**Kick-off: low-profile mobile robot for pallets**

Our customers run assembly halls where fork trucks and people on foot share the aisles. They want the trucks out. We will build a low, tape-guided robot that drives under a pallet on a stand, lifts it off, carries it to the next stand and sets it down there.

**Load.** 800 kg on a Euro pallet (800 × 1200 mm), carried with its 1200 mm side across the direction of travel. The load's centre of gravity may lie 1 m above the floor and 100 mm off centre.

**Stands (existing).** The pallet's underside is 375 mm above the floor. Ledges reach 100 mm in under each end of the pallet, and their undersides are at 350 mm. The legs are 1400 mm apart. The raised pallet must clear the ledges by at least 10 mm. Lifting may take 6 s.

**Driving.** At least 1.4 m/s laden, both ways along the tape, and turning within a 2.2 m circle. Floors are level concrete with dips of up to 8 mm; keep 20 mm free under the body. The route has 50 mm magnetic tape, and radio tags at the stops.

**Energy.** 48 V class, an eight-hour shift, and charging at the site's inductive floor pads with nobody attending.

**Safety.** ISO 3691-4 applies. The robot stops for people whichever way it drives. Nobody may get a finger caught between pallet and vehicle. The load stays up if the power fails. Staff must be able to free a dead vehicle without opening it and push it aside.

**Environment.** Dry halls, but drinks and swarf land on top and must not reach the battery.

**Service.** The workshop hoist lifts 500 kg.

**Business.** 30 vehicles a year. This is a middle-priced machine: cost matters, but a stopped line costs the customer more. Processes and suppliers are open.

---

**What the stand dictates**

The ledges leave 350 mm of height, and 1000 mm of width between their tips. I set the deck at 340 mm, which passes 10 mm under them. At 330 mm, both rear castors in an 8 mm dip would leave the pallet only 9 of its 10 mm over the ledges, and the tail 13 of the 20 mm over the floor. Lifting the whole deck is the simplest idea, but a deck over the full 1200 mm body would hit the ledges. So only a platform rises, 860 × 780 mm, out of a fixed deck of 1600 × 1200 mm. The pallet overhangs it by 210 mm at each end, and the ledges take that overhang. A stroke of 60 mm brings the pallet to 400 mm, 25 mm clear of the ledges.

I budget 390 kg for the vehicle, so 1190 kg laden, or 11.7 kN.

**Keeping grip on an uneven floor**

Two driven wheels at mid-length let it turn on the spot, and four castors steady it. With six wheels fixed to one frame, a dip of 8 mm can leave a driven wheel hanging. Springs could press the driven wheels down, but for full-load grip each needs about 2 kN. The pair would then push with 4 kN under an empty vehicle that weighs 3.8 kN, and lift it off its castors.

I use rockers instead. Each side has an arm pivoted 290 mm ahead of the driven wheel, with a castor 300 mm beyond the pivot. The two rear castors share a cross beam that pivots in its middle. The frame thus stands on three points. All three pivots lie 10 mm above the driven wheels' axles, which carries the body that much higher. It leaves 5 mm between each gearbox and the base plate, and a rocker can move its wheel by 10, so the plate is open there. Each driven wheel takes 590/880 × 1/2 × 300/590 = 17% of the weight, 2.0 kN laden, and grip grows with the load. An 8 mm dip turns a rocker by about 0.8 degrees; its rubber buffers allow 2.

The pivots are also the tipping line when it brakes going forward. With the load 1 m up and 100 mm forward, and about 310 kg of frame, it tips at (800 × 190 + 310 × 290) / (800 × 890 + 310 × 80) = 0.328 g, or 3.2 m/s². The drives can brake at 2.0.

With the load off centre in the worst direction, a driven wheel and a front castor carry about 2.5 kN each. The rocker is 15 mm S355 plate. Its weakest section, about 15 × 41 mm, lies just inside the castor's pad. With the castor trailing outward it takes 2.2 kN, and 2.2 kN × 125 mm = 275 N m gives 65 MPa there. The rear beam is 25 mm thick, because its castors trail 40 mm out of its plane and twist it.

**Driving**

A 200 mm wheel at 150 rpm runs at 1.57 m/s. Rolling drag, taken as 2% of the weight, is 233 N, or 12 N m a wheel. A 750 W servo with a 20:1 right-angle gearbox gives 45 N m rated and 120 peak. The peak is 1200 N at each rim, so 2400/1190 = 2.0 m/s², and it needs a friction of 0.6, about all that polyurethane gives on clean concrete.

The gearbox's bearings should not carry the vehicle. The wheel sits on its own axle in two 6205 bearings, with its middle plane only 5 mm outside the outer bearing's. The gearbox hangs on the axle's inner end, and a torque arm with a rubber bush keeps it from turning.

**Lifting 800 kg in a shallow box**

A scissor with 400 mm links, folded to 70 mm, starts at 10 degrees, and its actuator must push 8.3/tan 10° = 47 kN. Four separately driven screws need electronic matching, and one fault tilts the load. I take four Tr 24 × 5 screws geared to one motor, the same unit as at the wheels. A 20-tooth pinion drives two idlers of 130 teeth, and each idler drives two 20-tooth pinions. Module 3 puts the screws at x ±360, y ±180.

All screws turn at 150 rpm, so the platform rises at 12.5 mm/s and takes 4.8 s. Payload and platform ask for 8.3 kN. The motor gives 45 N m × 2π/5 mm × 0.33 = 18.7 kN, with the efficiency still an estimate. The lead angle is 4.2 degrees, so the threads hold by themselves above a friction of about 0.07. If they didn't, 8.3 kN would turn the screws with 6.6 N m, and the motor's brake holds 64.

Each nut pushes a ground 50 mm ram in a plain bush, so the screws see little side load. The platform sits on the rams between spherical washers with 3 mm of float, because a welded frame would otherwise cock them. Switches and encoder end the stroke; beyond them, collars on each screw stop its nut, which keeps that force off the bearings.

**Fingers and feet**

The platform's skirt stays inside the deck's opening over the whole stroke, with a constant 3 mm gap. Between deck and pallet the gap is 60 mm when travelling and 35 mm on a stand. Two sensors look up through the deck at the pallet's outer runners. The lift may not sink while either sees a runner nearer than 30 mm, or while only one sees it. Up or down, it moves only while both scanners find nobody within arm's reach of the pallet, because a rising platform closes the 35 mm on the stand.

Two 270-degree scanners at opposite corners cover all sides through a slot from 115 to 150 mm above the floor. A key switch on the rear console opens both wheel brakes, from the vehicle's 24 V or from a pack plugged into the same console.

**Making thirty a year**

At this volume no die pays. The frame is a 6 mm base plate with 4 mm walls, laser-cut with tabs and slots that locate them for welding. Seats for pivots and jacks are machined. Skins are 2 and 3 mm folded steel, and they repeat after half a turn about the vehicle's centre, so one drawing serves both sides. Shafts and rams are turned; gears are hobbed, which needs no special tooling at module 3. Deck and hatch are 5 mm aluminium. Panels near the charging receiver and tag reader are acetal, and the base plate's steel stops 40 mm short of both.

Motors, gearboxes, wheels, castors, bearings, battery, scanners and controllers are bought.

**Cables and order of work**

Power gear and controllers sit on opposite sides of a control plate over the gears. The wheel motors' cables run toward the rocker's pivot before they cross to the frame, which gives them some length to flex in. The leads over the battery are plugged and come away with the front console, except the charger's, which folds back.

The frame is welded and coated first. Rockers and beam go in from above as finished units, then idlers, jacks, the wired control plate, battery, skins, deck frame and platform. Before the platform goes on, the rams are levelled by turning and then pinned. Deck plate and hatch close it. Four lugs under the deck plate take M12 eye bolts for the hoist.

**Check against the brief**

- Payload 800 kg: met by the lift's force, 18.7 kN against 8.3, and by the rocker's static strength, 65 MPa against 355. The platform's beams, the rear beam and fatigue at the castor pads' welds have yet to be worked out; a loaded trial is still due.
- Load 1 m up, 100 mm off centre: met when braking straight ahead, 3.2 against 2.0 m/s²; the safe speed in curves has to be worked out on the three pivots, then tested.
- Stands: met on a level floor; 340 mm high under 350, 1200 mm wide between 1400, pallet 25 mm clear. With both rear castors in an 8 mm dip, the pallet's rear edge sinks by 8 × 690/880 = 6 mm and keeps 19, and the deck's nose, which that dip lifts by 8 × 510/880 = 5 mm, passes 5 under the ledges. With both rockers in a long dip, the pallet's front edge sinks by 8 × 990/880 = 9 mm and keeps 16. With only one rocker in it, the frame leans too: the pallet's front corner on that side sinks by 8 × 600/800 + 4 × 990/880 = 10.5 mm and keeps 14.5, and the deck's rear corner on the other side rises by 8 × 600/800 + 4 × 210/880 = 7 mm and passes only 3 under the ledges, from which the tolerances of stand and vehicle have yet to be taken. A pallet on its stand lies only 35 mm over the deck, so setting down has to be tested against the sensors' limit of 30.
- Lifting time: met, 4.8 s of 6.
- Speed: met, 1.57 m/s against 1.4.
- Turning circle: met, √(1600² + 1200²) = 2000 mm of 2200.
- Dips of 8 mm: met by the rockers' travel. Free height of 20 mm: met on a flat floor, 34 mm under the base plate and 33 under the ends of its rail screws. With both rear castors in an 8 mm dip, the tail sinks by 8 × 1082/880 = 10 mm and keeps 23, but the nose keeps only 33 − 8 × 1382/880 = 20 with both rockers in a long dip, to be measured laden. With one rocker and both rear castors in dips it is missed: the base plate's rear corner keeps 34 − 8 × 592/800 − 4 − 4 × 1082/880 = 19. The plate has to sit higher in the frame, by enough to cover the treads' squash too. Charging, tape and tags are to be tested at 34 mm from the floor.
- Tape and tags: a tape sensor at each end and a reader in the middle; to be tested on the site's route.
- 48 V class: met, 51.2 V nominal.
- Eight hours: to be tested. 51.2 V × 40 Ah = 2.05 kWh allows 256 W on average, so a busy shift depends on top-ups at the pads. Driving laden takes 233 N × 1.57 m/s = 366 W before losses, and the controls up to 24 V × 5.2 A = 125 W; the time needed on the pads has to be worked out from the route.
- Unattended charging: receiver fitted under the battery; to be tested on the site's pads.
- ISO 3691-4 and stopping for people: to be assessed and tested.
- Fingers: to be tested when the platform sinks, missed when it rises and closes the 35 mm under a pallet on its stand. The protection rests on two sensors, the scanners and the safety controller; the platform has no pressure-sensitive edge. The scanners' fields for the lift have to be worked out and tested round the stand's legs, and a passer-by will hold up the lift.
- Load held without power: met, by threads and brake.
- Freeing a dead vehicle: the brakes open from outside; the push, 233 N laden plus gearbox drag, is to be tested. The lift's brake stays on, so a raised pallet stays raised.
- Spills: a foam strip closes the step between console and deck; to be tested. First, the 4 mm slots beside the console's knee need closing, and the two sockets in the front cross wall need a cover, because the platform's gap drips on them. Wheel wells, scanner slot and the gap round the platform are open, so it can't be hosed down.
- Hoist, 500 kg: met on the 390 kg budget. Adding up the pieces gives nearer 425, so the first one gets weighed.
- Cost: not costed; quotes for bought units and frame are needed before release.

Two trade-offs remain. A laden vehicle can set its pallet down only on a stand. And changing the battery means taking off deck plate, front console and straps.

I have yet to work out the scanners' fields for the lift, and the model that follows doesn't have them. They hold up its release, because they guard hands.

design.py (build123d, millimetres) builds the pieces and their assembly, and ends with product, the parts list, where each made piece names the folder of its shop programs. Its other words: bodies: what moves as one, the first standing still; joins: how the copies of a body hold; joints: a tree, each at 0 in the pose drawn; stops: copies that meet at the end of a range; couples: gears, screws, belts and cables; rolls: how it runs on the floor; cables: drawn only; order: each copy with the way it comes from, and how far; show: about six seconds of the product at work; along: threaded on before the wire is fixed; carries: the load of its use; yearly: how many are made in a year; spec: the ratings, loads, sizes and flows of such a product; drives: what moves each axis; tools: tool points with their payload. Part 1 of 5:

FILE: design.py
"""ActiveONE XL: a tape-guided pallet carrier with two driven wheels on rockers, four castors and a platform that lifts out of its deck.

X is the way it drives, Y is to its left, Z is up. The skin repeats after half a turn about Z.
"""
import math
from functools import cache

from build123d import *


# ---------------------------------------------------------------- outside
LENGTH, WIDTH, HEIGHT = 1600, 1200, 340  # over the bottom rail and the deck
CLEARANCE = 34  # under the base plate
RAIL_T, RAIL_TOP = 3, 115
RAIL_SEAM_X, SEAM = -428, 1.5  # where the wheel cover ends, and the gap there
SLOT_TOP = 150  # the scanners look out between RAIL_TOP and this
SLOT_FROM, SLOT_BACK = 165, 740  # the slot runs from SLOT_FROM round the corner, and its back is at x = SLOT_BACK at the ends
BAND_ANGLE, BAND_LEG = 10, 33  # the sloping band that closes the rest of the side
SKIN_T = 2
SHELL_X, SHELL_Y, SHELL_TOP = 792, 594, 333
NOTCH_X, NOTCH_Y = 620, 180
CONSOLE_TOP, CONSOLE_KNEE, CONSOLE_SLOPE = 326, 705, 70
START_X = 660  # green button on the console's top
SEAL_SIDE = 12  # a foam strip, squeezed to 9, closes the step from the console up to the deck against spills and swarf
UPSTAND_X = NOTCH_X - SEAL_SIDE - SKIN_T  # the console's top runs on under the deck and turns up behind the strip
DECK_T = 5
HATCH_L, HATCH_W, HATCH_R, HATCH_GAP = 860, 780, 40, 3  # the platform's top; a pallet overhangs it by 210 each side, for a stand's ledges
SIDE_BEAM_L, BEAM_H, SILL_Z = 1200, 50, 280

# ---------------------------------------------------------------- fits
LEAD_IN = 0.5
TIGHT = 0.01  # k6 journal in a bearing
SEAT_GRIP, GRIP = 0.02, 0.03  # N7 seat of a bearing; a dowel's hole
PRESS = 0.09
PLAY = 0.04  # off a shaft or spigot that slides into its bore
FRAME_PLAY = 0.2  # the same, where the welded frame places it
CLEAR = {3: 3.4, 4: 4.5, 5: 5.5, 6: 6.6, 8: 9, 10: 11}  # ISO 273 clearance holes
PITCH = {3: 0.5, 4: 0.7, 5: 0.8, 6: 1, 8: 1.25, 10: 1.5, 12: 1.75}
BEARING_D, BEARING_OD, BEARING_W = 25, 52, 15  # 6205
INNER_SHOULDER, OUTER_SHOULDER = 32, 44  # these touch one ring of a 6205 only
BORE_GROOVE_D, BORE_GROOVE_W, BORE_CLIP_T = 55, 2.15, 2  # DIN 472, 52 x 2
DOWEL_D, DOWEL_L = 6, 16  # ISO 2338
CLINCH = {5: (6.4, 8.7, 2), 6: (8.7, 11, 4)}  # self-clinching nuts: hole, body, height
RIVET_NUT_HOLE, RIVET_NUT_HEAD, RIVET_NUT_L, RIVET_NUT_THREAD = 7, 9, 12.5, 5.5  # M5, countersunk
SKIN_HOLE = 9  # for M6 flange bolts, with room to set the seams
PANEL_HOLE, PANEL_KEY_W, PANEL_KEY_OVER = 22.3, 3.2, 24.1  # IEC 60947-5-1 buttons, and the notch for those that are turned

# ---------------------------------------------------------------- welded frame
BASE_T, BASE_X, BASE_Y = 6, 792, 592
FLOOR = CLEARANCE + BASE_T
WALL_T, WALL_TOP, WALL_LOW = 4, 275, 120
LONG_Y, CROSS_X, OUTER_Y = 250, 440, 546  # inner faces of the walls
END_X = SLOT_BACK - WALL_T
OUTER_END, END_WALL_END = 685, -490  # the walls stop short of the scanner
LAP_Z = 150  # the long and cross walls are slotted together at this height
TAB_L, TAB_H, TAB_PLAY = 40, 4, 0.4
LONG_TABS, CROSS_TABS, END_TABS, OUTER_TABS = (-600, -330, 0, 330, 600), (-400, -100, 100, 400), (-400, -180, 180, 400), (-600, -330, 0, 330, 600)
POSTS, POST_W, SILL_SCREW_Y = (-480, -160, 160, 480), 80, 528  # the outer wall's posts carry the shell
CEILING_Y, CEILING_W, CEILING_SCREW_X, CEILING_SCREWS = 380, 210, 714, (310, 450)  # the shell's ends lie on the end walls
RAIL_FLANGE, RAIL_SCREW_IN = 36, 24
RAIL_SCREWS_LONG, RAIL_SCREWS_SHORT, RAIL_SCREWS_END, COVER_SCREWS = (220, 620), (-620, -480), (-430, -190, 190, 430), (-380, 115)
CASTOR_WELL = 230
COVER_SCREW_Z, COVER_HOLE, COVER_BRACKET_W = 80, 7, 40
WHEEL_WELL_L, WHEEL_WELL_Y = 188, (380, 488)
WHEEL_EXIT_L, WHEEL_EXIT_Y = 208, (468, 534)  # a wheel that is slid off its axle drops out here
MOTOR_WELL_X, MOTOR_WELL_Y = (-400, -170), (280, 510)
GEARBOX_WELL_X, GEARBOX_WELL_Y = (-200, 70), (270, 396)  # a gearbox dips into it when its rocker turns
WINDOW_Z, WINDOW_R = (155, 245), 20
ENTRY_HOLE, GROMMET_HOLE, GROMMET_BORE = 40, 20, 15
MOTOR_LEADS = {"power": (-1, -8, 10), "encoder": (-5, 8, 6), "brake": (8, 1, 5)}  # across, up and diameter, in their entry
POWER_LEADS, POWER_LEAD_D, LANE_PCD, LANE_D = (7, -7), 9, 25, 6
HARNESS_Z, HARNESS_Y, MOTOR_LEAD_X = 244, 90, -70  # where the cables pass the cross and long walls
LOW_LEAD_Z, SCANNER_LEAD_X, TAPE_LEAD_Z = 90, 722, 106
BYPASS_Y, BYPASS_Z, BYPASS_CLIPS_X = 230, 232, (560, 630)  # the front scanner's and tape sensor's leads go round the battery, along the long walls
PALLET_LEAD_X, PALLET_LEAD_Z = 310, 218  # where the pallet sensors' leads pass the long walls
LONG_WINDOWS, CROSS_WINDOW = ((-400, -335), (-285, -110), (-10, 285), (335, 400)), (130, 205)
CLIPS_Y, CLIP_H, CLIP_SCREW_AT = (-440, -385, -330), 5.3, 11.5  # P-clips hold each scanner's lead on the end wall, 33 clear of the castor
SHELF_X, SHELF_T, SHELF_TOP = 280, 8, 130
GREASE_HOLE, GREASE_Y, GREASE_Z = 8, 100, 175  # in the shelves and the guide tubes; too small for a finger
PAD_T, PAD_W, PAD_ARM_W = 12, 130, 60
LUG_SIDE, LUG_EYE_AT, LUG_LAND = 64, 40, 6  # for four DIN 580 M12 eye bolts, with the deck plate off; slings within 45 degrees of upright
SHOULDER, SHOULDER_RUN = WALL_T + LUG_SIDE + LUG_LAND, 40  # the long and cross walls keep their height so far past each other, to take the lugs

# ---------------------------------------------------------------- running gear
WHEEL_D, WHEEL_W = 200, 50  # on a track of 900
AXLE_Z = WHEEL_D / 2
PIVOT_RISE = 10  # the pivots lie so far above the axles, to carry the body higher over dips
PIVOT_Z = AXLE_Z + PIVOT_RISE
ARM_Y, ARM_T = 400, 15
PIVOT_X, CASTOR_X = 290, 590  # the frame tips forward about the pivots only at 3 m/s2, with 800 kg 1 m high and 100 off centre
ROCK, BEAM_ROCK = 2, 3  # degrees each way; a rocker gives its wheel 10 mm
ARM_BELOW, ARM_ABOVE, ARM_FLAT, ARM_TIP_H, ARM_ELBOW = 46, 45, 125, 30, (138, 25)
HEEL_AT, HEEL_BELOW = 170, 62  # behind the buffer, the rocker's heel meets the base plate at 2.3 degrees; the nose would meet the floor at 3.8
CASTOR_BEAM_T, CASTOR_BEAM_BELOW = 25, 44
ARM_BORE, ARM_CLAMP_HOLES = INNER_SHOULDER + 0.1, [(-200, 10), (170, 72)]  # the holes are for screwing the plate down on the mill
BUFFER_AT, BUFFER_D, BUFFER_TIP, BUFFER_H, BUFFER_STUD = 106, 25, 21, 20, 18
SEAT_GAP, SEAT_T, SEAT_W, SEAT_FOOT_L, SEAT_FOOT_H, SEAT_SCREW, SEAT_CORNER = 125, 25, 66, 120, 18, 48, 6.5
SEAT_DROP = PIVOT_Z - FLOOR - PAD_T
SEAT_SLOT, SEAT_SLOT_DEPTH = (10, DOWEL_D + 0.05), 12  # the dowel aims the pivot; along it, the shaft spaces the seats
COLLAR_D, COLLAR_W = 38, 6
CASTOR_D, CASTOR_W, CASTOR_H, CASTOR_TRAIL = 125, 40, 165, 40
CASTOR_PLATE, CASTOR_PLATE_T, CASTOR_HOLES = (135, 110), 6, (105, 80)
CASTOR_PAD = (150, 120)
# along the axle, outward from the rocker's outer face
HUB_D, HUB_SPIGOT, HUB_FLANGE_D, HUB_FLANGE_T, HUB_L, HUB_LIP = 70, 14, 124, 10, 48, 3
HUB_PCD = 104
INNER_BEARING_AT = -6
OUTER_BEARING_AT = HUB_L - HUB_LIP - BEARING_W
SPACER_L = OUTER_BEARING_AT - INNER_BEARING_AT - BEARING_W
BOX_AT = INNER_BEARING_AT - SPACER_L  # the gearbox rides on the axle, behind a second spacer
TORQUE_ARM_T, TORQUE_ARM_L, TORQUE_BUSH_D, TORQUE_SLEEVE_D = 5, 155, 24, 16
TORQUE_SLEEVE_L = -2 * (BOX_AT + TORQUE_ARM_T) - ARM_T
AXLE_FLANGE_D, AXLE_FLANGE_AT, WHEEL_SEAT = 84, 50, 60
WHEEL_PILOT, WHEEL_WEB, WHEEL_PCD, WHEEL_RIM = 40, 7.5, 64, 170
GUARD_T, GUARD_X, GUARD_TOP, GUARD_CORNER, GUARD_FOOT, GUARD_Y = 1.5, 116, 222, 62, 26, (414, 490)

# ---------------------------------------------------------------- gear motors: 750 W servo, 20:1
RATIO, MOTOR_RPM = 20, 3000
BOX_SIDE, BOX_W, BOX_NECK, BOX_PILOT_H, BOX_BORE = 110, 100, 130, 3, 24
BOX_KEY, BOX_KEY_DEPTH = (50, 8, 7), 4  # DIN 6885 A, length x width x height
AXLE_STEP, AXLE_END, AXLE_KEY_AT = BOX_AT + 4, BOX_AT - BOX_W + LEAD_IN, BOX_AT - BOX_W / 2
MOTOR_SIDE, MOTOR_PILOT, MOTOR_PCD, MOTOR_SHAFT, MOTOR_SHAFT_L, MOTOR_FLANGE_T = 80, 70, 90, 19, 35, 10
MOTOR_L, BRAKE_L, ENCODER_L = 110, 40, 28
MOTOR_SOCKETS = {"power": (-85, 22, 16), "brake": (-125, 12, 12), "encoder": (-160, 14, 12)}  # x, diameter, height

# ---------------------------------------------------------------- lift
STROKE, OVERRUN, UNDERRUN = 60, 4, 3  # the switches end the stroke; beyond each end a collar on the screw stops the nut, so no stop loads a bearing
MODULE, PINION_TEETH, IDLER_TEETH, BACKLASH = 3, 20, 130, 0.5
MESH = MODULE * (PINION_TEETH + IDLER_TEETH) / 2
JACK_Y = 180
JACK_X = MESH + math.sqrt(MESH**2 - JACK_Y**2)
PINION_Z, PINION_W, IDLER_Z, IDLER_T, TOOTH_LEAD_IN = 56, 20, 58, 15, 2
IDLER_WINDOWS, IDLER_RIM_R, IDLER_BOSS_R, IDLER_SPOKE = 6, 170, 62, 26
IDLER_HUB_D, IDLER_HUB_Z, IDLER_HUB_L, IDLER_FLANGE_D, IDLER_FLANGE_T, IDLER_PCD = 68, 54, 40, 100, 8, 86
IDLER_BEARING_Z = IDLER_HUB_Z + IDLER_HUB_L - HUB_LIP - 2 * BEARING_W
POST_FLANGE_D, POST_FLANGE_T, POST_PCD, POST_PILOT, POST_SPIGOT, POST_SPIGOT_L = 64, 6, 50, 20, 16, 4
PILLAR_Z = IDLER_BEARING_Z + 2 * BEARING_W
PILLAR_SPIGOT_L, PILLAR_SINK_D, PILLAR_SINK = 5, 14, 14
SCREW_D, SCREW_LEAD, SCREW_RELIEF_D, SCREW_RELIEF_L = 24, 5, 18, 10  # DIN 103, Tr 24 x 5
CREST_PLAY = 0.25  # DIN 103: the roots of screw and nut are each cut so far past the other's crests
JOURNAL_D, JOURNAL_Z, SCREW_COLLAR_D = 20, 92, 32
RADIAL_OD, RADIAL_W = 47, 14  # 6204
THRUST_BORE, THRUST_OD, THRUST_H, THRUST_HB, THRUST_R, THRUST_BALL, THRUST_N = 20, 35, 10, 21, 0.3, 5.556, 13  # 51104
THRUST_Z = 114
STOP_DISC_D, STOP_DISC_T, STOP_DISC_BORE, PINION_DISC_D, PINION_DISC_T = 30, 8, 8.5, 25, 4
STOP_COLLAR_D, STOP_COLLAR_L, STOP_SPIGOT, STOP_PIN_D, STOP_PIN_L = 30, 14, 16, 5, 28  # the cross pin bears 17 kN; the lift's peak torque gives 14
PINION_BORE, PINION_HUB_D, PINION_KEY, PINION_KEY_DEPTH, PINION_KEYWAY = 17, 27, (25, 5, 5), 3, 10.8  # DIN 6885 A
CUP_D, CUP_Z, CUP_FLANGE_D, CUP_FLANGE_T, CUP_BOSS_D, CUP_TOP, CUP_PCD = 68, 90, 104, 10, 74, 155, 88
GUIDE_OD, GUIDE_WALL, GUIDE_END_D, GUIDE_TOP = 63.5, 5, 62, 260
BUSH_OD, BUSH_L = 55, 40
CAP_D, CAP_SKIRT, CAP_LIP, CAP_T = 70, 8, 4, 9
BARB_D, BARB_L, BARB_RAMP = 62.8, 5, 2  # on the guide tube, for its cap
CAP_BORE, CAP_GROOVE_D, CAP_GROOVE = GUIDE_END_D + 0.1, BARB_D + 0.2, (-BARB_L - 0.1, -BARB_RAMP / 2)
NUT_Z, NUT_D, NUT_L, NUT_FLANGE_D, NUT_FLANGE_T, NUT_PCD = 140, 32, 40, 49, 8, 41
SCREW_COLLAR_L = NUT_Z - UNDERRUN - THRUST_Z - THRUST_H  # it stands on the thrust bearing, and its top is the lower stop
THREAD_Z, SCREW_TOP = THRUST_Z + THRUST_H + SCREW_COLLAR_L + SCREW_RELIEF_L, NUT_Z + NUT_L + STROKE + OVERRUN
RAM_D, RAM_PLAY, RAM_ROOM_D, RAM_PLUG = 50, 0.1, 31, 5
BALL_D, BALL_H, BALL_R, BALL_SEAT_D, BALL_SEAT_H, BALL_PAIR_H = 21, 4, 15, 30, 5, 7  # DIN 6319 C and G, for M10
STUD_D, STUD_L, STUD_THREAD, STUD_HOLE = 10, 41, 26, 16  # the ram's stud has 3 of float each way in the platform
INDEX_HOLES, INDEX_PCD, INDEX_PIN_D, INDEX_PIN_L, INDEX_DEPTH = 12, 40, 5, 24, 10  # a ram is levelled by turning it, 0.4 a hole, and pinned there
PAD_Z = GUIDE_TOP + CAP_T + 2 * UNDERRUN  # the platform never comes down on the caps
RAM_Z, RAM_TOP = NUT_Z + NUT_FLANGE_T, PAD_Z - BALL_PAIR_H
PINION_NECK_D = 30
POST_THREAD, PINION_THREAD, END_THREAD = 21, 18, 21  # depths of the tapped holes in the shafts' ends

# ---------------------------------------------------------------- the fixed deck's frame and the platform's
BEAM_Z = HEIGHT - DECK_T - BEAM_H
TUBE_WALL, BEAM_CAP_T = 3, 3
RIB_W, RIB_WALL, RIB_GAP = 20, 2, 5  # the tubes round the deck's opening
SIDE_BEAM_Y = SHELL_Y - BEAM_H / 2
CROSS_RIB_X, SIDE_RIB_Y = HATCH_L / 2 + RIB_GAP + RIB_W / 2, HATCH_W / 2 + RIB_GAP + RIB_W / 2
CROSS_RIB_L, SIDE_RIB_L = 2 * (SHELL_Y - BEAM_H), 2 * CROSS_RIB_X - RIB_W
HOOP_T, HOOP_X, HOOP_Y, HOOP_ACCESS_D = 4, 775, 230, 14
DECK_FOOT_W, DECK_FOOT_Y = 60, (514, 582)
SKIRT_Z = HEIGHT - DECK_T - STROKE - OVERRUN - 3  # the skirt never leaves the deck's opening, so no gap opens as the platform rises
MAIN_BEAM_W, ACCESS_D = 150, 44
MAIN_BEAM_X = HATCH_L / 2 - SKIN_T - MAIN_BEAM_W / 2  # under the outer runners of a Euro pallet
PLATFORM_BEAM_Y, PLATFORM_BEAM_L = HATCH_W / 2 - SKIN_T - BEAM_H / 2, HATCH_L - 2 * HATCH_R
CROSS_BEAM_L = 2 * PLATFORM_BEAM_Y - BEAM_H
RAM_PAD = (124, 90)  # reaches nearly from web to web of the main beam
DECK_SCREWS_X, CROSS_RIB_NUTS, SIDE_RIB_NUTS, HATCH_SCREWS_X = (-560, -190, 190, 560), (-300, 300), (0,), (-330, 0, 330)
SINK_D = 11.2  # ISO 10642 M5
FLAG_X, FLAG_T, SWITCH_Y, SWITCH_Z, SWITCH_HOLE = -424, 3, 25, 203, 12.5
FLAG_SHORT, FLAG_FOOT_H = 1, 7  # at each end of the stroke the flag's edge stands just short of a switch's axis, where it trips; the switch's gap trims this
PALLET_AT, PALLET_SINK = (350, -480), 1  # a sensor looks up through the deck at each outer runner of a Euro pallet, between the platform and a stand's ledge
PALLET_D, PALLET_L, PALLET_PLUG_L, PALLET_HOLE = 18, 55, 30, 20  # M18 x 1
PALLET_BAR_W, PALLET_BAR_T, PALLET_BAR_Z = 40, 4, 308

# ---------------------------------------------------------------- electrics
PLATE_T, PLATE_X, PLATE_Y, PLATE_SCREW_X, PLATE_SCREWS_Y = 6, 305, 245, 293, (-222, -70, 70, 222)
PLATE_TOP = SHELF_TOP + PLATE_T
READER_LEAD_Y = 100  # it rises between the two idlers
DUCT_Y, DUCT_SIZE, DUCT_T, DUCT_SCREWS = 231, (540, 25, 60), 1.2, (-220, 0, 220)
DUCT_LANES = [(across, up) for up in (10, 20) for across in (-7.5, 0, 7.5)]  # the leads in the duct, from its middle and from the plate
BRIDGE_W, BRIDGE_HALF, BRIDGE_FOOT, BRIDGE_TOP, BRIDGE_T = 100, 60, 84, 256, 1.5
EAR_T = 4  # the feet of the switchgear
DRIVE_AT, DRIVE_SIZE, DRIVE_HOLES = [(-5, -160), (-120, -160), (-235, -160)], (100, 140, 44), (80, 128)  # left wheel, right wheel, lift
DRIVE_PLUGS = {"motor": (-25, 35), "encoder": (25, 35), "supply": (-25, -35), "speed": (0, -40), "stop": (25, -40),
               "logic out": (-35, -5), "logic in": (-15, -5), "bus in": (15, -10), "bus out": (35, -10)}
CONTACTOR_AT, CONTACTOR_HOLES, CONTACTOR_H = [(175, -196), (100, -196)], 70, 62
FUSE_AT, FUSE_HOLES, FUSE_H = (255, -105), 92, 25
CONTROL_FUSE_AT, CHOPPER_FUSE_AT, BLADE_FUSE_HOLES, BLADE_FUSE_H = (180, -60), (104, -60), 60, 22
PRECHARGE_AT, PRECHARGE_HOLES, PRECHARGE_H = (244, -202), 66, 34
CHOPPER_AT, CHOPPER_SIZE, CHOPPER_HOLES = (348, 0), (70, 220, 56), (50, 204)  # on the front shelf's steel, away from the switchgear
CHOPPER_PLUGS = {"plus": (0, -35), "minus": (0, -65), "contact": (0, 55)}
ISOLATOR_SIDE, ISOLATOR_H, ISOLATOR_STUDS, ISOLATOR_SPINDLE = 56, 42, 18, 6
ISOLATOR_EARS, FLUSH_STUD_D, FLUSH_STUD_L = [(-38, 0), (38, 0)], 5, 16  # two studs in the console take the switching torque
SOCKET_FLANGE, SOCKET_FLANGE_T, SOCKET_HOLES, SOCKET_D, SOCKET_OUT = 46, 3, (36, 36), 34, 15  # the front console's harness plugs into the cross wall
SHELL_D, SOCKET_BACK, WALL_PLUG_D, WALL_PLUG_BACK = 32, 20, 40, 36
BUS_AT, BUS_HOLES, BUS_H = (140, -110), 132, 26
STUD_H = 10
RAIL_Y, DIN_L, DIN_W, DIN_H, DIN_SCREWS = 165, 570, 35, 7.5, (-240, -60, 120, 240)  # IEC 60715 rail 35 x 7.5
MODULES = {"PLC": (-158, 100, 70), "Radio": (-85, 34, 78), "Computer": (-10, 104, 66), "Safety PLC": (93, 90, 84), "Converter": (174, 60, 84)}  # x, width, height
MODULE_L, TERMINAL_X, TERMINALS, TERMINAL_PITCH, TERMINAL_H = 100, 247, 10, 7, 42
BOARD_AT, BOARD_SIZE, BOARD_R, BOARD_T, BOARD_HOLES, STANDOFF_H = (180, 20), (160, 100), 3, 1.6, (148, 88), 10
BOARD_PLUGS = {"plc": (-54, 36), "radio": (-38, 36), "computer": (-22, 36), "drives": (-6, 36), "safety": (10, 36), "scanners": (26, 36), "enable": (42, 36), "supply": (58, 36),
               "release": (-60, 0), "commands": (-40, -36), "left brake": (-4, -36), "right brake": (16, -36), "lift brake": (36, -36), "horn": (56, -36)}
BATTERY_X, BATTERY_SIZE, TRAY_TOP = 570, (220, 340, 150), 72  # it lifts straight out by its handles, once deck plate, console with its unplugged harness, and straps are off
HANDLE_L, HANDLE_REACH, HANDLE_D = 102, 36, 8
BATTERY_TOP = TRAY_TOP + BATTERY_SIZE[2]
TRAY_FOOT_Y, TRAY_SCREW_Y, TRAY_LIP, STRAP_AT, STRAP_W = 204, 191, 32, 75, 30
FOAM_L, FOAM_T, FOAM_FITTED, FOAM_AT = 100, 5, 3.5, 70  # pads on the straps and the tray's lips, squeezed by 30%
METAL_FREE = 40  # the base plate keeps so far from the charger and the tag reader; acetal panels carry them
CHARGER_SIDE, CHARGER_H, CHARGER_HOLES, CHARGER_EAR_T, CHARGER_PLUG_Z = 160, 33, (80, 196), 5, 25
PANEL_SIZE, PANEL_T, PANEL_HOLES = (236, 284), 10, (160, 262)
READER_SIDE, READER_H, READER_HOLES = 80, 17, 112  # it is unplugged and unscrewed from below
READER_PLUG_Z, READER_SOCKET_L, READER_PLUG_D, READER_PLUG_L = 9, 10, 10, 34  # M8 x 1
SPACER_SIDE, SPACER_T, SPACER_HOLES, READER_WINDOW = 196, 12, (176, 140), READER_SIDE + 1
POCKET_W, POCKET_END, POCKET_DEPTH, POCKET_R, POCKET_GROOVE = 40, 90, 9, 5, 8  # room under the spacer for the plug, two fingers and the lead
TAPE_X, TAPE_SIZE, TAPE_HOLES, TAPE_BRACKET_W, TAPE_SCREW_Y = 759, (35, 165, 25), 140, 30, 137
TAPE_WELL, TAPE_WELL_X, TAPE_ARCH_Z = 230, 712, 85  # no steel within 20 of the sensor, which is zeroed in place
SCANNER_AT, SCANNER_Z, SCANNER_SIDE, SCANNER_EARS, EAR_THREAD = (750, -555), 65, 80, [(-25, -48), (-25, 48)], 14
BLOCK_OUTLINE = [(-40, -58), (-8, -58), (30, -20), (30, 20), (-8, 58), (-40, 58)]
BLOCK_R, BLOCK_SCREWS, BLOCK_DOWELS, BLOCK_SINK_D, BLOCK_SINK = 6, [(-12, -24), (-12, 24)], [(-28, 0), (14, 0)], 11, 11
BUTTON_DOWN, BUTTON_PITCH, BUTTON_DEPTH, ANTENNA_DOWN = 65, 55, 50, 120  # on the console's slope
TAPE_LEAD_Y = BUTTON_PITCH / 2
LIGHT_DOWN, LIGHT_SIZE, LIGHT_HOLES, LIGHT_LEAD_Y = 160, (16, 240, 10), 200, 82
CONSOLE_FLANGE, CONSOLE_SCREWS_DOWN, CONSOLE_SCREW_IN = 34, (70, 155), 21

ON_BASE = (Align.CENTER, Align.CENTER, Align.MIN)
HANGING = (Align.CENTER, Align.CENTER, Align.MAX)
CUT = Mode.SUBTRACT
SIDES = (1, -1)  # left and right, or front and rear
HALF_TURN = Location((0, 0, 0), (0, 0, 180))
UPSIDE_DOWN = Location((0, 0, 0), (180, 0, 0))
BOTH_ENDS = [Location(), HALF_TURN]


# ================================================================ features that many pieces share
def rod(d, z0, z1, mode=Mode.ADD):
    """A round boss or bore about Z."""
    with Locations((0, 0, (z0 + z1) / 2)):
        Cylinder(d / 2, abs(z1 - z0), mode=mode)


def block(x, y, z, mode=Mode.ADD):
    """A box between pairs of coordinates."""
    with Locations((sum(x) / 2, sum(y) / 2, sum(z) / 2)):
        Box(abs(x[1] - x[0]), abs(y[1] - y[0]), abs(z[1] - z[0]), mode=mode)


def window(u, v, r, mode=CUT):
    """A rectangle with round corners in a sketch, between pairs of coordinates."""
    with Locations((sum(u) / 2, sum(v) / 2)):
        RectangleRounded(abs(u[1] - u[0]), abs(v[1] - v[0]), r, mode=mode)


def holes(d, places):
    """Round holes in a sketch."""
    with Locations(*places):
        Circle(d / 2, mode=CUT)


def rims(builder, *where):
    """The circular edges with these (diameter, z)."""
    return [e for e in builder.edges().filter_by(GeomType.CIRCLE) if any(abs(2 * e.radius - d) < 0.1 and abs(e.arc_center.Z - z) < 0.01 for d, z in where)]


def ring(pcd, count, first=45):
    return [(pcd / 2 * math.cos(a), pcd / 2 * math.sin(a)) for a in (math.radians(first + 360 * k / count) for k in range(count))]


def grid(dx, dy):
    return [(sx * dx / 2, sy * dy / 2) for sx in SIDES for sy in SIDES]


def both_ends(points):
    return [(s * x, s * y) for s in SIDES for x, y in points]


def shifted(at, points):
    return [(at[0] + x, at[1] + y) for x, y in points]


def sheet_section(path, t, r=None):
    """The section of a bent sheet that lies to the left of path. Every bend has an inner radius of r, or of one thickness."""
    r = r or t
    corners = [Vector(p) for p in path]
    ways = [(b - a).normalized() for a, b in zip(corners, corners[1:])]
    lefts = [Vector(-w.Y, w.X) for w in ways]
    other = [p + (a + b) * t / (1 + a.dot(b)) for p, a, b in zip(corners, lefts[:1] + lefts, lefts + lefts[-1:])]
    turns_left = [a.cross(b).Z > 0 for a, b in zip(ways, ways[1:])]
    with BuildSketch() as section:
        with BuildLine():
            FilletPolyline(*corners, radius=[r + t if left else r for left in turns_left])
            FilletPolyline(*other, radius=[r if left else r + t for left in turns_left])
            Line(corners[0], other[0])
            Line(corners[-1], other[-1])
        make_face()
    return section.sketch


def flange(at, onward, toward, width, leg, t, angle=90):
    """An edge flange. at: the middle of the edge, on the face that becomes the bend's outside. leg: the flat length after the bend."""
    turn, centre = math.radians(angle), Vector(0, 2 * t)
    out, way = Vector(math.sin(turn), -math.cos(turn)), Vector(math.cos(turn), math.sin(turn))
    with BuildSketch(Plane(at, onward, Vector(onward).cross(Vector(toward)))) as section:
        with BuildLine():
            Line((0, 0), (0, t))
            CenterArc(centre, t, -90, angle)
            CenterArc(centre, 2 * t, -90, angle)
            Polyline(centre + out * t, centre + out * t + way * leg, centre + out * 2 * t + way * leg, centre + out * 2 * t)
        make_face()
    extrude(section.sketch, amount=width / 2, both=True)


def gear_outline(teeth):
    """Involute teeth, 20 degrees, with one tooth on +X."""
    pitch_r = MODULE * teeth / 2
    base_r, tip_r, root_r = pitch_r * math.cos(math.radians(20)), pitch_r + MODULE, pitch_r - 1.25 * MODULE
    involute = lambda r: math.tan(math.acos(base_r / r)) - math.acos(base_r / r)
    half = lambda r: (math.pi * MODULE - BACKLASH) / 4 / pitch_r + involute(pitch_r) - involute(max(r, base_r))
    at = lambda r, a: (r * math.cos(a), r * math.sin(a))
    flank = [max(base_r, root_r), pitch_r, tip_r]
    step, edges = 2 * math.pi / teeth, []
    for a in (k * step for k in range(teeth)):
        for s in SIDES:
            edges.append(Edge.make_three_point_arc(*[at(r, a + s * half(r)) for r in flank]))
            if root_r < base_r:
                edges.append(Edge.make_line(at(root_r, a + s * half(root_r)), at(base_r, a + s * half(base_r))))
        edges.append(Edge.make_three_point_arc(at(tip_r, a - half(tip_r)), at(tip_r, a), at(tip_r, a + half(tip_r))))
        edges.append(Edge.make_three_point_arc(at(root_r, a + half(root_r)), at(root_r, a + step / 2), at(root_r, a + step - half(root_r))))
    return Face(Wire(edges))


def pinion_teeth():
    """Their lower ends are chamfered, to find the idlers' gaps."""
    tip = MODULE * (PINION_TEETH + 2) / 2
    extrude(gear_outline(PINION_TEETH), amount=PINION_W, dir=(0, 0, 1))
    Cone(tip - TOOTH_LEAD_IN, tip - TOOTH_LEAD_IN + PINION_W, PINION_W, align=ON_BASE, mode=Mode.INTERSECT)


def keyway(d, z, key, depth):
    """A closed keyway on the +X side of a shaft about Z."""
    with BuildSketch(Plane((d / 2, 0, z), (0, 0, 1), (1, 0, 0))) as slot:
        SlotOverall(key[0], key[1])
    extrude(slot.sketch, amount=-depth, mode=CUT)


# ================================================================ where things stand
SEAT_SCREWS = [(s * SEAT_SCREW, t * (SEAT_GAP + SEAT_T) / 2) for t in SIDES for s in SIDES]  # about a pad's middle
SEAT_DOWELS = [(0, t * (SEAT_GAP + SEAT_T) / 2) for t in SIDES]
SEAT_PADS = [Location((PIVOT_X, s * ARM_Y, FLOOR)) for s in SIDES] + [Location((-CASTOR_X, 0, FLOOR), (0, 0, 90))]
PIVOTS = [pad * Location((0, 0, PIVOT_Z - FLOOR), (90, 0, 0)) for pad in SEAT_PADS]  # Z along the pivot, Y up
SEATS = [pivot * Location((0, 0, s * SEAT_GAP / 2), (0, 90 - 90 * s, 0)) for pivot in PIVOTS for s in SIDES]
ARM_PLANES = PIVOTS[:2] + [PIVOTS[2] * Pos(0, 0, (ARM_T - CASTOR_BEAM_T) / 2)]  # each plate lies against its shaft's collar
AXLES = [Location((0, s * (ARM_Y + ARM_T / 2), AXLE_Z), (-90 * s, 0, 0)) for s in SIDES]
CASTORS = [Location((x, s * ARM_Y, CASTOR_H)) for x in (CASTOR_X, -CASTOR_X) for s in SIDES]
CASTOR_PLATES = [at * Rot(0, 0, turn) for at, turn in zip(CASTORS, (0, 0, 90, 90))]
GEARBOXES = [axle * Pos(0, 0, BOX_AT) for axle in AXLES] + [Pos(0, 0, PLATE_TOP) * UPSIDE_DOWN]
MOTORS = [Location((box * Pos(-BOX_NECK, 0, -BOX_W / 2)).position) for box in GEARBOXES]
IDLERS = [Location((s * MESH, 0, 0), (0, 0, 180 / IDLER_TEETH)) for s in SIDES]  # a gap faces the motor's pinion
JACKS = [Location((sx * JACK_X, sy * JACK_Y, 0)) for sx in SIDES for sy in SIDES]
SCANNERS = [end * Location((*SCANNER_AT, FLOOR), (0, 0, -45)) for end in BOTH_ENDS]
SLOPE = math.radians(CONSOLE_SLOPE)
SLOPE_L = (CONSOLE_TOP - SLOT_TOP) / math.sin(SLOPE)
ON_SLOPE = Location((CONSOLE_KNEE, 0, CONSOLE_TOP), (0, CONSOLE_SLOPE, 0))  # X runs down the slope, Z points out of it
CONSOLE_SCREWS = [(p.X, p.Z) for p in ((ON_SLOPE * Pos(down, 0, -CONSOLE_SCREW_IN)).position for down in CONSOLE_SCREWS_DOWN)] + [(START_X, CONSOLE_TOP - CONSOLE_SCREW_IN)]
END_RAIL_SCREWS = ([(x, RAIL_SCREW_IN - WIDTH / 2) for x in RAIL_SCREWS_LONG] + [(LENGTH / 2 - RAIL_SCREW_IN, y) for y in RAIL_SCREWS_END]
                   + [(-x, WIDTH / 2 - RAIL_SCREW_IN) for x in RAIL_SCREWS_SHORT])
COVER_FIXINGS = [Location((x, -WIDTH / 2, COVER_SCREW_Z), (90, 0, 0)) for x in COVER_SCREWS]  # Z points out of the cover
CLIP_SEATS = [Location(Plane((0, y, LOW_LEAD_Z), (0, 0, -1), (-1, 0, 0))) for y in CLIPS_Y]  # on the end wall's inner face
BYPASS_CLIPS = [Location(Plane((x, s * LONG_Y, LOW_LEAD_Z), (0, 0, -1), (0, -s, 0))) for s in SIDES for x in BYPASS_CLIPS_X]
LUGS = [Location((sx * (CROSS_X + WALL_T), sy * (LONG_Y + WALL_T), WALL_TOP - LUG_LAND - PAD_T), (0, 0, math.degrees(math.atan2(sy, sx)) - 45)) for sx in SIDES for sy in SIDES]
ISOLATOR_AT = (BUTTON_DOWN, -2 * BUTTON_PITCH)  # on the console's slope
CHOPPER_SCREWS = shifted(CHOPPER_AT, grid(*CHOPPER_HOLES))
SILL_SCREWS = [(x, -SILL_SCREW_Y) for x in POSTS]
SHELL_END_SCREWS = [(s * CEILING_SCREW_X, -y) for s in SIDES for y in CEILING_SCREWS]
GUARD_SCREWS = grid(2 * GUARD_X + GUARD_FOOT + 2, 46)
GUARDS = [(0, s * sum(GUARD_Y) / 2) for s in SIDES]
TRAY_SCREWS = grid(2 * STRAP_AT, 2 * TRAY_SCREW_Y)
PLATE_SCREWS = [(s * PLATE_SCREW_X, y) for s in SIDES for y in PLATE_SCREWS_Y]
SWITCHGEAR_SCREWS = ([p for at in DRIVE_AT for p in shifted(at, grid(*DRIVE_HOLES))]
                     + [(x, y + s * apart / 2) for (x, y), apart in [(at, CONTACTOR_HOLES) for at in CONTACTOR_AT] + [(FUSE_AT, FUSE_HOLES)] for s in SIDES]
                     + [(x + s * apart / 2, y) for (x, y), apart in ((PRECHARGE_AT, PRECHARGE_HOLES), (BUS_AT, BUS_HOLES), (CONTROL_FUSE_AT, BLADE_FUSE_HOLES),
                                                                       (CHOPPER_FUSE_AT, BLADE_FUSE_HOLES)) for s in SIDES])
BRIDGE_SCREWS = grid(BRIDGE_W - 30, 2 * BRIDGE_FOOT - 18)
STANDOFFS = shifted(BOARD_AT, grid(*BOARD_HOLES))
DECK_SCREWS = ([(x, s * SIDE_BEAM_Y) for s in SIDES for x in DECK_SCREWS_X] + [(s * CROSS_RIB_X, y) for s in SIDES for y in CROSS_RIB_NUTS]
               + [(x, s * SIDE_RIB_Y) for s in SIDES for x in SIDE_RIB_NUTS])
HATCH_SCREWS = [(x, s * PLATFORM_BEAM_Y) for s in SIDES for x in HATCH_SCREWS_X]
LANES = sorted([(0, s * 4) for s in SIDES] + ring(LANE_PCD, 9, 10), reverse=True)  # the signal cables, in their entry


def under(frames, points):
    """Where these points of each frame lie in plan."""
    return [(p.X, p.Y) for p in ((frame * Pos(*point)).position for frame in frames for point in points)]


def screw_turn(jack):
    """How far a lift screw stands turned, for its pinion's teeth to meet the idler's gaps."""
    x, y, _ = jack.position
    toward = math.degrees(math.atan2(y, x - math.copysign(MESH, x)))
    return (toward + 180 - 180 / PINION_TEETH + (toward - 180 / IDLER_TEETH) * IDLER_TEETH / PINION_TEETH) % (360 / PINION_TEETH)


LIFT_SCREWS = [jack * Rot(0, 0, screw_turn(jack)) for jack in JACKS]


# ================================================================ welded frame
def make_base_plate():
    with BuildPart() as plate:
        with BuildSketch():
            RectangleRounded(2 * BASE_X, 2 * BASE_Y, 5)
            holes(CASTOR_WELL, grid(2 * CASTOR_X, 2 * ARM_Y))
            for s in SIDES:
                window((-WHEEL_WELL_L / 2, WHEEL_WELL_L / 2), [s * y for y in WHEEL_WELL_Y], 8)
                window((-WHEEL_EXIT_L / 2, WHEEL_EXIT_L / 2), [s * y for y in WHEEL_EXIT_Y], 8)
                window(MOTOR_WELL_X, [s * y for y in MOTOR_WELL_Y], WINDOW_R)
                window(GEARBOX_WELL_X, [s * y for y in GEARBOX_WELL_Y], WINDOW_R)
                window((s * TAPE_WELL_X, s * LENGTH), (-TAPE_WELL / 2, TAPE_WELL / 2), 3)
            RectangleRounded(READER_SIDE + 2 * METAL_FREE, READER_SIDE + 2 * METAL_FREE, WINDOW_R, mode=CUT)
            window((-POCKET_W / 2, POCKET_W / 2), (0, POCKET_END), POCKET_R)
            with Locations((BATTERY_X, 0)):
                RectangleRounded(CHARGER_SIDE + 2 * METAL_FREE, CHARGER_SIDE + 2 * METAL_FREE, WINDOW_R, mode=CUT)
            with Locations(*both_ends([(x, -y - WALL_T / 2) for y, tabs in ((LONG_Y, LONG_TABS), (OUTER_Y, OUTER_TABS)) for x in tabs])):
                Rectangle(TAB_L + TAB_PLAY, WALL_T + TAB_PLAY, mode=CUT)
            with Locations(*both_ends([(x + WALL_T / 2, y) for x, tabs in ((CROSS_X, CROSS_TABS), (END_X, END_TABS)) for y in tabs])):
                Rectangle(WALL_T + TAB_PLAY, TAB_L + TAB_PLAY, mode=CUT)
            holes(12, under(SEAT_PADS, SEAT_SCREWS + SEAT_DOWELS))  # room for tap and reamer under the seat pads
            holes(POST_PILOT, both_ends([(MESH, 0)]))
            holes(6, both_ends(END_RAIL_SCREWS + shifted((MESH, 0), ring(POST_PCD, 4))) + shifted((BATTERY_X, 0), TRAY_SCREWS))
            holes(6, under(SCANNERS, BLOCK_SCREWS))
            holes(5 - GRIP, under(SCANNERS, BLOCK_DOWELS))
            holes(5, [p for at in GUARDS for p in shifted(at, GUARD_SCREWS)] + shifted((BATTERY_X, 0), grid(*PANEL_HOLES)) + grid(2 * TAPE_X, 2 * TAPE_SCREW_Y))
            holes(4, grid(*SPACER_HOLES))
        extrude(amount=BASE_T)
    return plate.part


def tabs(places):
    """The tabs that stand a wall in the base plate."""
    with Locations(*[(u, FLOOR) for u in places]):
        Rectangle(TAB_L, 2 * TAB_H)


def make_long_wall():
    shoulder = CROSS_X + SHOULDER
    with BuildPart() as wall:
        with BuildSketch(Plane.XZ):
            half = [(END_X, FLOOR), (END_X, WALL_LOW), (shoulder + SHOULDER_RUN, WALL_LOW), (shoulder, WALL_TOP)]
            Polygon(*half, *[(-x, z) for x, z in reversed(half)], align=None)
            tabs(LONG_TABS)
            with Locations(*[(s * (CROSS_X + WALL_T / 2), LAP_Z) for s in SIDES]):
                Rectangle(WALL_T + TAB_PLAY, WALL_TOP, align=(Align.CENTER, Align.MIN), mode=CUT)
            for s in SIDES:
                window((s * (HATCH_L / 2 - 12), s * (CROSS_X + WALL_T / 2)), (SKIRT_Z - UNDERRUN - 4, HEIGHT), 2)  # for the platform's skirt
            for x in LONG_WINDOWS:
                window(x, WINDOW_Z, WINDOW_R)
            holes(ENTRY_HOLE, [(MOTOR_LEAD_X, HARNESS_Z)])
            holes(GROMMET_HOLE, [(s * x, z) for s in SIDES for x, z in ((SCANNER_LEAD_X, LOW_LEAD_Z), (PALLET_LEAD_X, PALLET_LEAD_Z))])
            holes(5, [(x, LOW_LEAD_Z - CLIP_SCREW_AT) for x in BYPASS_CLIPS_X])
        extrude(amount=WALL_T / 2, both=True)
    return wall.part


def make_cross_wall():
    shoulder = LONG_Y + SHOULDER
    with BuildPart() as wall:
        with BuildSketch(Plane.YZ):
            half = [(OUTER_Y, FLOOR), (OUTER_Y, WALL_LOW), (shoulder + SHOULDER_RUN, WALL_LOW), (shoulder, WALL_TOP)]
            Polygon(*half, *[(-y, z) for y, z in reversed(half)], align=None)
            tabs(CROSS_TABS)
            with Locations(*[(s * (LONG_Y + WALL_T / 2), LAP_Z) for s in SIDES]):
                Rectangle(WALL_T + TAB_PLAY, WALL_TOP, align=(Align.CENTER, Align.MAX), mode=CUT)
            for s in SIDES:
                window([s * y for y in CROSS_WINDOW], WINDOW_Z, WINDOW_R)
                holes(4, shifted((s * HARNESS_Y, HARNESS_Z), grid(*SOCKET_HOLES)))
            holes(ENTRY_HOLE, [(s * HARNESS_Y, HARNESS_Z) for s in SIDES])
            holes(GROMMET_HOLE, [(s * BYPASS_Y, BYPASS_Z) for s in SIDES])
            holes(SWITCH_HOLE, [(s * SWITCH_Y, SWITCH_Z) for s in SIDES])
        extrude(amount=WALL_T)
    return wall.part


def make_end_wall():
    """The back of the scanner slot. Its two flanges carry the shells' ends."""
    bend = SLOT_TOP - 2 * WALL_T
    with BuildPart() as wall:
        with BuildSketch(Plane.YZ):
            Polygon((END_WALL_END, FLOOR), (OUTER_Y + 18, FLOOR), (OUTER_Y + 18, bend - 4), (END_WALL_END, bend - 4), align=None)
            with Locations(*[(s * CEILING_Y, bend) for s in SIDES]):
                Rectangle(CEILING_W, 10, align=(Align.CENTER, Align.MAX))
            tabs(END_TABS)
            window((-TAPE_WELL / 2, TAPE_WELL / 2), (0, TAPE_ARCH_Z), 12)
            holes(GROMMET_HOLE, [(TAPE_LEAD_Y, TAPE_LEAD_Z)])
            holes(5, [(y, LOW_LEAD_Z - CLIP_SCREW_AT) for y in CLIPS_Y])
        extrude(amount=WALL_T)
        for s in SIDES:
            flange((WALL_T, s * CEILING_Y, bend), (0, 0, 1), (-1, 0, 0), CEILING_W, 32, WALL_T)
        with Locations(*[(CEILING_SCREW_X - END_X, s * y, 0) for s in SIDES for y in CEILING_SCREWS]):
            rod(CLINCH[6][0], SLOT_TOP - WALL_T, SLOT_TOP, CUT)
    return wall.part


def make_outer_wall():
    """The back of the slot along the side, with a window to the wheel's tread and four posts for the shell."""
    top = SILL_Z - SKIN_T
    with BuildPart() as wall:
        with BuildSketch(Plane.XZ):
            Polygon((-END_X, FLOOR), (OUTER_END, FLOOR), (OUTER_END, SLOT_TOP), (-END_X, SLOT_TOP), align=None)
            with Locations(*[(x, FLOOR) for x in POSTS]):
                Rectangle(POST_W, top - 2 * WALL_T - FLOOR, align=(Align.CENTER, Align.MIN))
            tabs(OUTER_TABS)
            window((-WHEEL_WELL_L / 2, WHEEL_WELL_L / 2), (FLOOR + 22, RAIL_TOP - 5), 12)
        extrude(amount=WALL_T)
        for x in POSTS:
            flange((x, -WALL_T, top - 2 * WALL_T), (0, 0, 1), (0, 1, 0), POST_W, 28, WALL_T)
        with Locations(*[(x, OUTER_Y + y, 0) for x, y in SILL_SCREWS]):
            rod(CLINCH[6][0], top - WALL_T, top, CUT)
    return wall.part


def make_jack_shelf():
    with BuildPart() as shelf:
        with BuildSketch():
            with Locations(((SHELF_X + CROSS_X) / 2 - JACK_X, 0)):
                Rectangle(CROSS_X - SHELF_X, 2 * LONG_Y)
            for s in SIDES:
                holes(GREASE_HOLE, [(MESH + math.sqrt((MODULE * IDLER_TEETH / 2) ** 2 - GREASE_Y**2) - JACK_X, s * GREASE_Y)])  # over the idler's teeth
                holes(CUP_D, [(0, s * JACK_Y)])
                holes(6, shifted((0, s * JACK_Y), ring(CUP_PCD, 4)))
            holes(6, [(PLATE_SCREW_X - JACK_X, y) for y in PLATE_SCREWS_Y])
            holes(4, shifted((-JACK_X, 0), CHOPPER_SCREWS))
        extrude(amount=-SHELF_T)
    return shelf.part


def make_seat_pad():
    with BuildPart() as pad:
        with BuildSketch():
            Rectangle(PAD_W, OUTER_Y - LONG_Y - WALL_T)
            holes(10, SEAT_SCREWS)
            holes(DOWEL_D - GRIP, SEAT_DOWELS)
        extrude(amount=PAD_T)
    return pad.part


def make_beam_pad():
    """The castor beam's seats stand on it. Its arms reach the long walls, and it ends short of the tape sensor."""
    end = TAPE_WELL_X - CASTOR_X
    with BuildPart() as pad:
        with BuildSketch() as outline:
            half = [(PAD_W / 2, CROSS_X + WALL_T - CASTOR_X), (PAD_W / 2, end - PAD_ARM_W), (LONG_Y, end - PAD_ARM_W), (LONG_Y, end)]
            Polygon(*half, *[(-x, y) for x, y in reversed(half)], align=None)
            fillet(outline.vertices().filter_by(lambda v: v.Y > 0 and abs(v.X) < PAD_W), WINDOW_R)
            holes(10, SEAT_SCREWS)
            holes(DOWEL_D - GRIP, SEAT_DOWELS)
        extrude(amount=PAD_T)
    return pad.part


def make_lifting_lug():
    """Welded into the corner where a long wall and a cross wall meet, so that each takes the sling's pull in its own plane."""
    with BuildPart() as lug:
        with BuildSketch() as outline:
            Rectangle(LUG_SIDE, LUG_SIDE, align=Align.MIN)
            fillet(outline.vertices().sort_by_distance((0, 0, 0))[-1], LUG_SIDE - LUG_EYE_AT)
            chamfer(outline.vertices().sort_by_distance((0, 0, 0))[0], LUG_LAND)  # clears the walls' seam
            holes(12, [(LUG_EYE_AT, LUG_EYE_AT)])
        extrude(amount=PAD_T)
    return lug.part


def make_cover_bracket():
    y = RAIL_T - WIDTH / 2
    with BuildPart() as bracket:
        with BuildSketch(Plane.YZ):
            add(sheet_section([(y, RAIL_TOP - 15), (y, FLOOR), (y + RAIL_FLANGE, FLOOR)], RAIL_T))
        extrude(amount=COVER_BRACKET_W / 2, both=True)
        with Locations(Location((0, y, COVER_SCREW_Z), (-90, 0, 0))):
            rod(CLINCH[5][0], 0, RAIL_T, CUT)
    return bracket.part

# ================================================================ rockers and castor beam
def castor_arm(reach):
    """An arm's outline, from above its castor's pad out to the tip and back over the pivot."""
    seat, knee = CASTOR_H + PAD_T - PIVOT_Z, reach - CASTOR_PAD[0] / 2 - 10
    tip = reach + CASTOR_PAD[0] / 2 - 15
    return [(knee, seat), (tip, seat), (tip, seat + ARM_TIP_H), (knee - 10, seat + ARM_TIP_H + 12), (ARM_FLAT / 3, ARM_ABOVE)]


def buffer_holes(below):
    with Locations(*[Location((s * BUFFER_AT, -below, 0), (-90, 0, 0)) for s in SIDES]):
        rod(6, 0, BUFFER_STUD + 5, CUT)


def make_rocker_arm():
    heel = [(-PIVOT_X, -HEEL_BELOW), (-HEEL_AT, -HEEL_BELOW), (20 - HEEL_AT, -ARM_BELOW)]
    with BuildPart() as arm:
        with BuildSketch() as outline:
            Polygon(*heel, (ARM_FLAT, -ARM_BELOW), ARM_ELBOW, *castor_arm(CASTOR_X - PIVOT_X), (-PIVOT_X, ARM_ABOVE), align=None)
            fillet(outline.vertices().filter_by(lambda v: v.X > 1 - PIVOT_X), 8)
            with Locations((-PIVOT_X, -PIVOT_RISE)):
                Circle(HUB_FLANGE_D / 2 + 2)
            holes(HUB_D, [(-PIVOT_X, -PIVOT_RISE)])
            holes(8, shifted((-PIVOT_X, -PIVOT_RISE), ring(HUB_PCD, 4)))
            holes(CLEAR[8], ARM_CLAMP_HOLES)
            holes(TORQUE_BUSH_D, [(TORQUE_ARM_L - PIVOT_X, -PIVOT_RISE)])
            holes(ARM_BORE, [(0, 0)])
        extrude(amount=ARM_T / 2, both=True)
        buffer_holes(ARM_BELOW)
    return arm.part


def make_torque_arm():
    """Keeps the gearbox from turning with the axle, and leaves it free to follow the axle otherwise."""
    side, tip = BOX_SIDE / 2, TORQUE_ARM_L + 18
    with BuildPart() as arm:
        with BuildSketch() as outline:
            Polygon((-side, -side), (side, -side), (tip, -14), (tip, 14), (side, side), (-side, side), align=None)
            fillet(outline.vertices(), 12)
            holes(HUB_D + 0.3, [(0, 0)])
            holes(CLEAR[8], ring(HUB_PCD, 4))
            holes(CLEAR[10], [(TORQUE_ARM_L, 0)])
        extrude(amount=TORQUE_ARM_T)
    return arm.part


def make_castor_beam():
    with BuildPart() as beam:
        with BuildSketch() as outline:
            half = [(ARM_FLAT, -CASTOR_BEAM_BELOW), *castor_arm(ARM_Y)]
            Polygon(*half, *[(-x, y) for x, y in reversed(half)], align=None)
            fillet(outline.vertices(), 8)
            holes(INNER_SHOULDER + 0.4, [(0, 0)])
        extrude(amount=CASTOR_BEAM_T / 2, both=True)
        buffer_holes(CASTOR_BEAM_BELOW)
    return beam.part


def make_pivot_shaft():
    end = SEAT_GAP / 2 + BEARING_W
    with BuildPart() as shaft:
        rod(BEARING_D + TIGHT, -end, end)
        rod(INNER_SHOULDER, -SEAT_GAP / 2, SEAT_GAP / 2)
        rod(COLLAR_D, ARM_T / 2, ARM_T / 2 + COLLAR_W)
        chamfer(rims(shaft, (BEARING_D, -end), (BEARING_D, end), (INNER_SHOULDER, -SEAT_GAP / 2), (INNER_SHOULDER, SEAT_GAP / 2)), LEAD_IN)
    return shaft.part


def make_castor_pad():
    with BuildPart() as pad:
        with BuildSketch():
            RectangleRounded(*CASTOR_PAD, 15)
            holes(10, grid(*CASTOR_HOLES))
        extrude(amount=PAD_T)
    return pad.part


def make_pivot_seat():
    """Z runs along the pivot, away from the arm."""
    foot = SEAT_FOOT_H - SEAT_DROP
    with BuildPart() as seat:
        with BuildSketch() as outline:
            half = [(SEAT_FOOT_L / 2, -SEAT_DROP), (SEAT_FOOT_L / 2, foot), (SEAT_W / 2, foot), (SEAT_W / 2, SEAT_W / 2)]
            Polygon(*half, *[(-x, y) for x, y in reversed(half)], align=None)
            fillet(outline.vertices().group_by(Axis.Y)[-1], 2 * SEAT_CORNER)
            fillet(outline.vertices().filter_by(lambda v: abs(v.Y - foot) < 0.01 and abs(v.X) < SEAT_W / 2 + 0.01), SEAT_CORNER)
        extrude(amount=SEAT_T)
        rod(BEARING_OD - SEAT_GRIP, 0, BEARING_W, CUT)
        rod(OUTER_SHOULDER, BEARING_W, SEAT_T, CUT)
        chamfer(rims(seat, (BEARING_OD, 0)), LEAD_IN)
        with Locations(Location((0, -SEAT_DROP, SEAT_T / 2), (-90, 0, 0))):
            with GridLocations(2 * SEAT_SCREW, 0, 2, 1):
                rod(CLEAR[10], 0, SEAT_FOOT_H, CUT)
        with BuildSketch(Plane((0, -SEAT_DROP, SEAT_T / 2), (0, 0, 1), (0, 1, 0))):
            SlotOverall(*SEAT_SLOT)
        extrude(amount=SEAT_SLOT_DEPTH, mode=CUT)
    return seat.part


def make_wheel_housing():
    with BuildPart() as housing:
        rod(HUB_D - PLAY, -HUB_SPIGOT, 0)
        rod(HUB_FLANGE_D, 0, HUB_FLANGE_T)
        rod(HUB_D, HUB_FLANGE_T, HUB_L)
        rod(BEARING_OD, -HUB_SPIGOT, HUB_L - HUB_LIP, CUT)
        rod(OUTER_SHOULDER, HUB_L - HUB_LIP, HUB_L, CUT)
        rod(BORE_GROOVE_D, INNER_BEARING_AT - BORE_GROOVE_W, INNER_BEARING_AT, CUT)
        chamfer(rims(housing, (HUB_D, -HUB_SPIGOT), (BEARING_OD, -HUB_SPIGOT), (HUB_D, HUB_L), (HUB_FLANGE_D, 0), (HUB_FLANGE_D, HUB_FLANGE_T)), LEAD_IN)
        with Locations(*ring(HUB_PCD, 4)):
            rod(CLEAR[8], 0, HUB_FLANGE_T, CUT)
    return housing.part


def make_wheel_axle():
    pilot_end = WHEEL_SEAT + WHEEL_WEB - LEAD_IN
    with BuildPart() as axle:
        rod(BOX_BORE - PLAY, AXLE_END, AXLE_STEP)
        with Locations((0, 0, AXLE_STEP)):
            Cone((BOX_BORE - PLAY) / 2, (BEARING_D + TIGHT) / 2, 2, align=HANGING)  # leads the bearings on
        rod(BEARING_D + TIGHT, AXLE_STEP, OUTER_BEARING_AT + BEARING_W)
        rod(INNER_SHOULDER, OUTER_BEARING_AT + BEARING_W, AXLE_FLANGE_AT)
        rod(AXLE_FLANGE_D, AXLE_FLANGE_AT, WHEEL_SEAT)
        rod(WHEEL_PILOT - PLAY, WHEEL_SEAT, pilot_end)
        chamfer(rims(axle, (BOX_BORE, AXLE_END), (WHEEL_PILOT, pilot_end), (AXLE_FLANGE_D, AXLE_FLANGE_AT), (AXLE_FLANGE_D, WHEEL_SEAT)), LEAD_IN)
        rod(8, AXLE_END, AXLE_END + END_THREAD, CUT)
        keyway(BOX_BORE, AXLE_KEY_AT, BOX_KEY, BOX_KEY_DEPTH)
        with Locations(*ring(WHEEL_PCD, 6, 30)):
            rod(8, AXLE_FLANGE_AT, WHEEL_SEAT, CUT)
    return axle.part


def make_bearing_spacer():
    with BuildPart() as spacer:
        rod(INNER_SHOULDER, 0, SPACER_L)
        rod(BEARING_D + 0.2, 0, SPACER_L, CUT)
        chamfer(spacer.edges().filter_by(GeomType.CIRCLE), LEAD_IN)
    return spacer.part


def make_wheel_guard():
    top = GUARD_TOP - FLOOR
    half = [(-GUARD_X - GUARD_FOOT, 0), (-GUARD_X, 0), (-GUARD_X, top - GUARD_CORNER), (GUARD_CORNER - GUARD_X, top)]
    with BuildPart() as guard:
        with BuildSketch(Plane.XZ):
            add(sheet_section(half + [(-x, z) for x, z in reversed(half)], GUARD_T))
        extrude(amount=(GUARD_Y[1] - GUARD_Y[0]) / 2, both=True)
        with Locations(*GUARD_SCREWS):
            rod(CLEAR[5], 0, GUARD_T, CUT)
    return guard.part
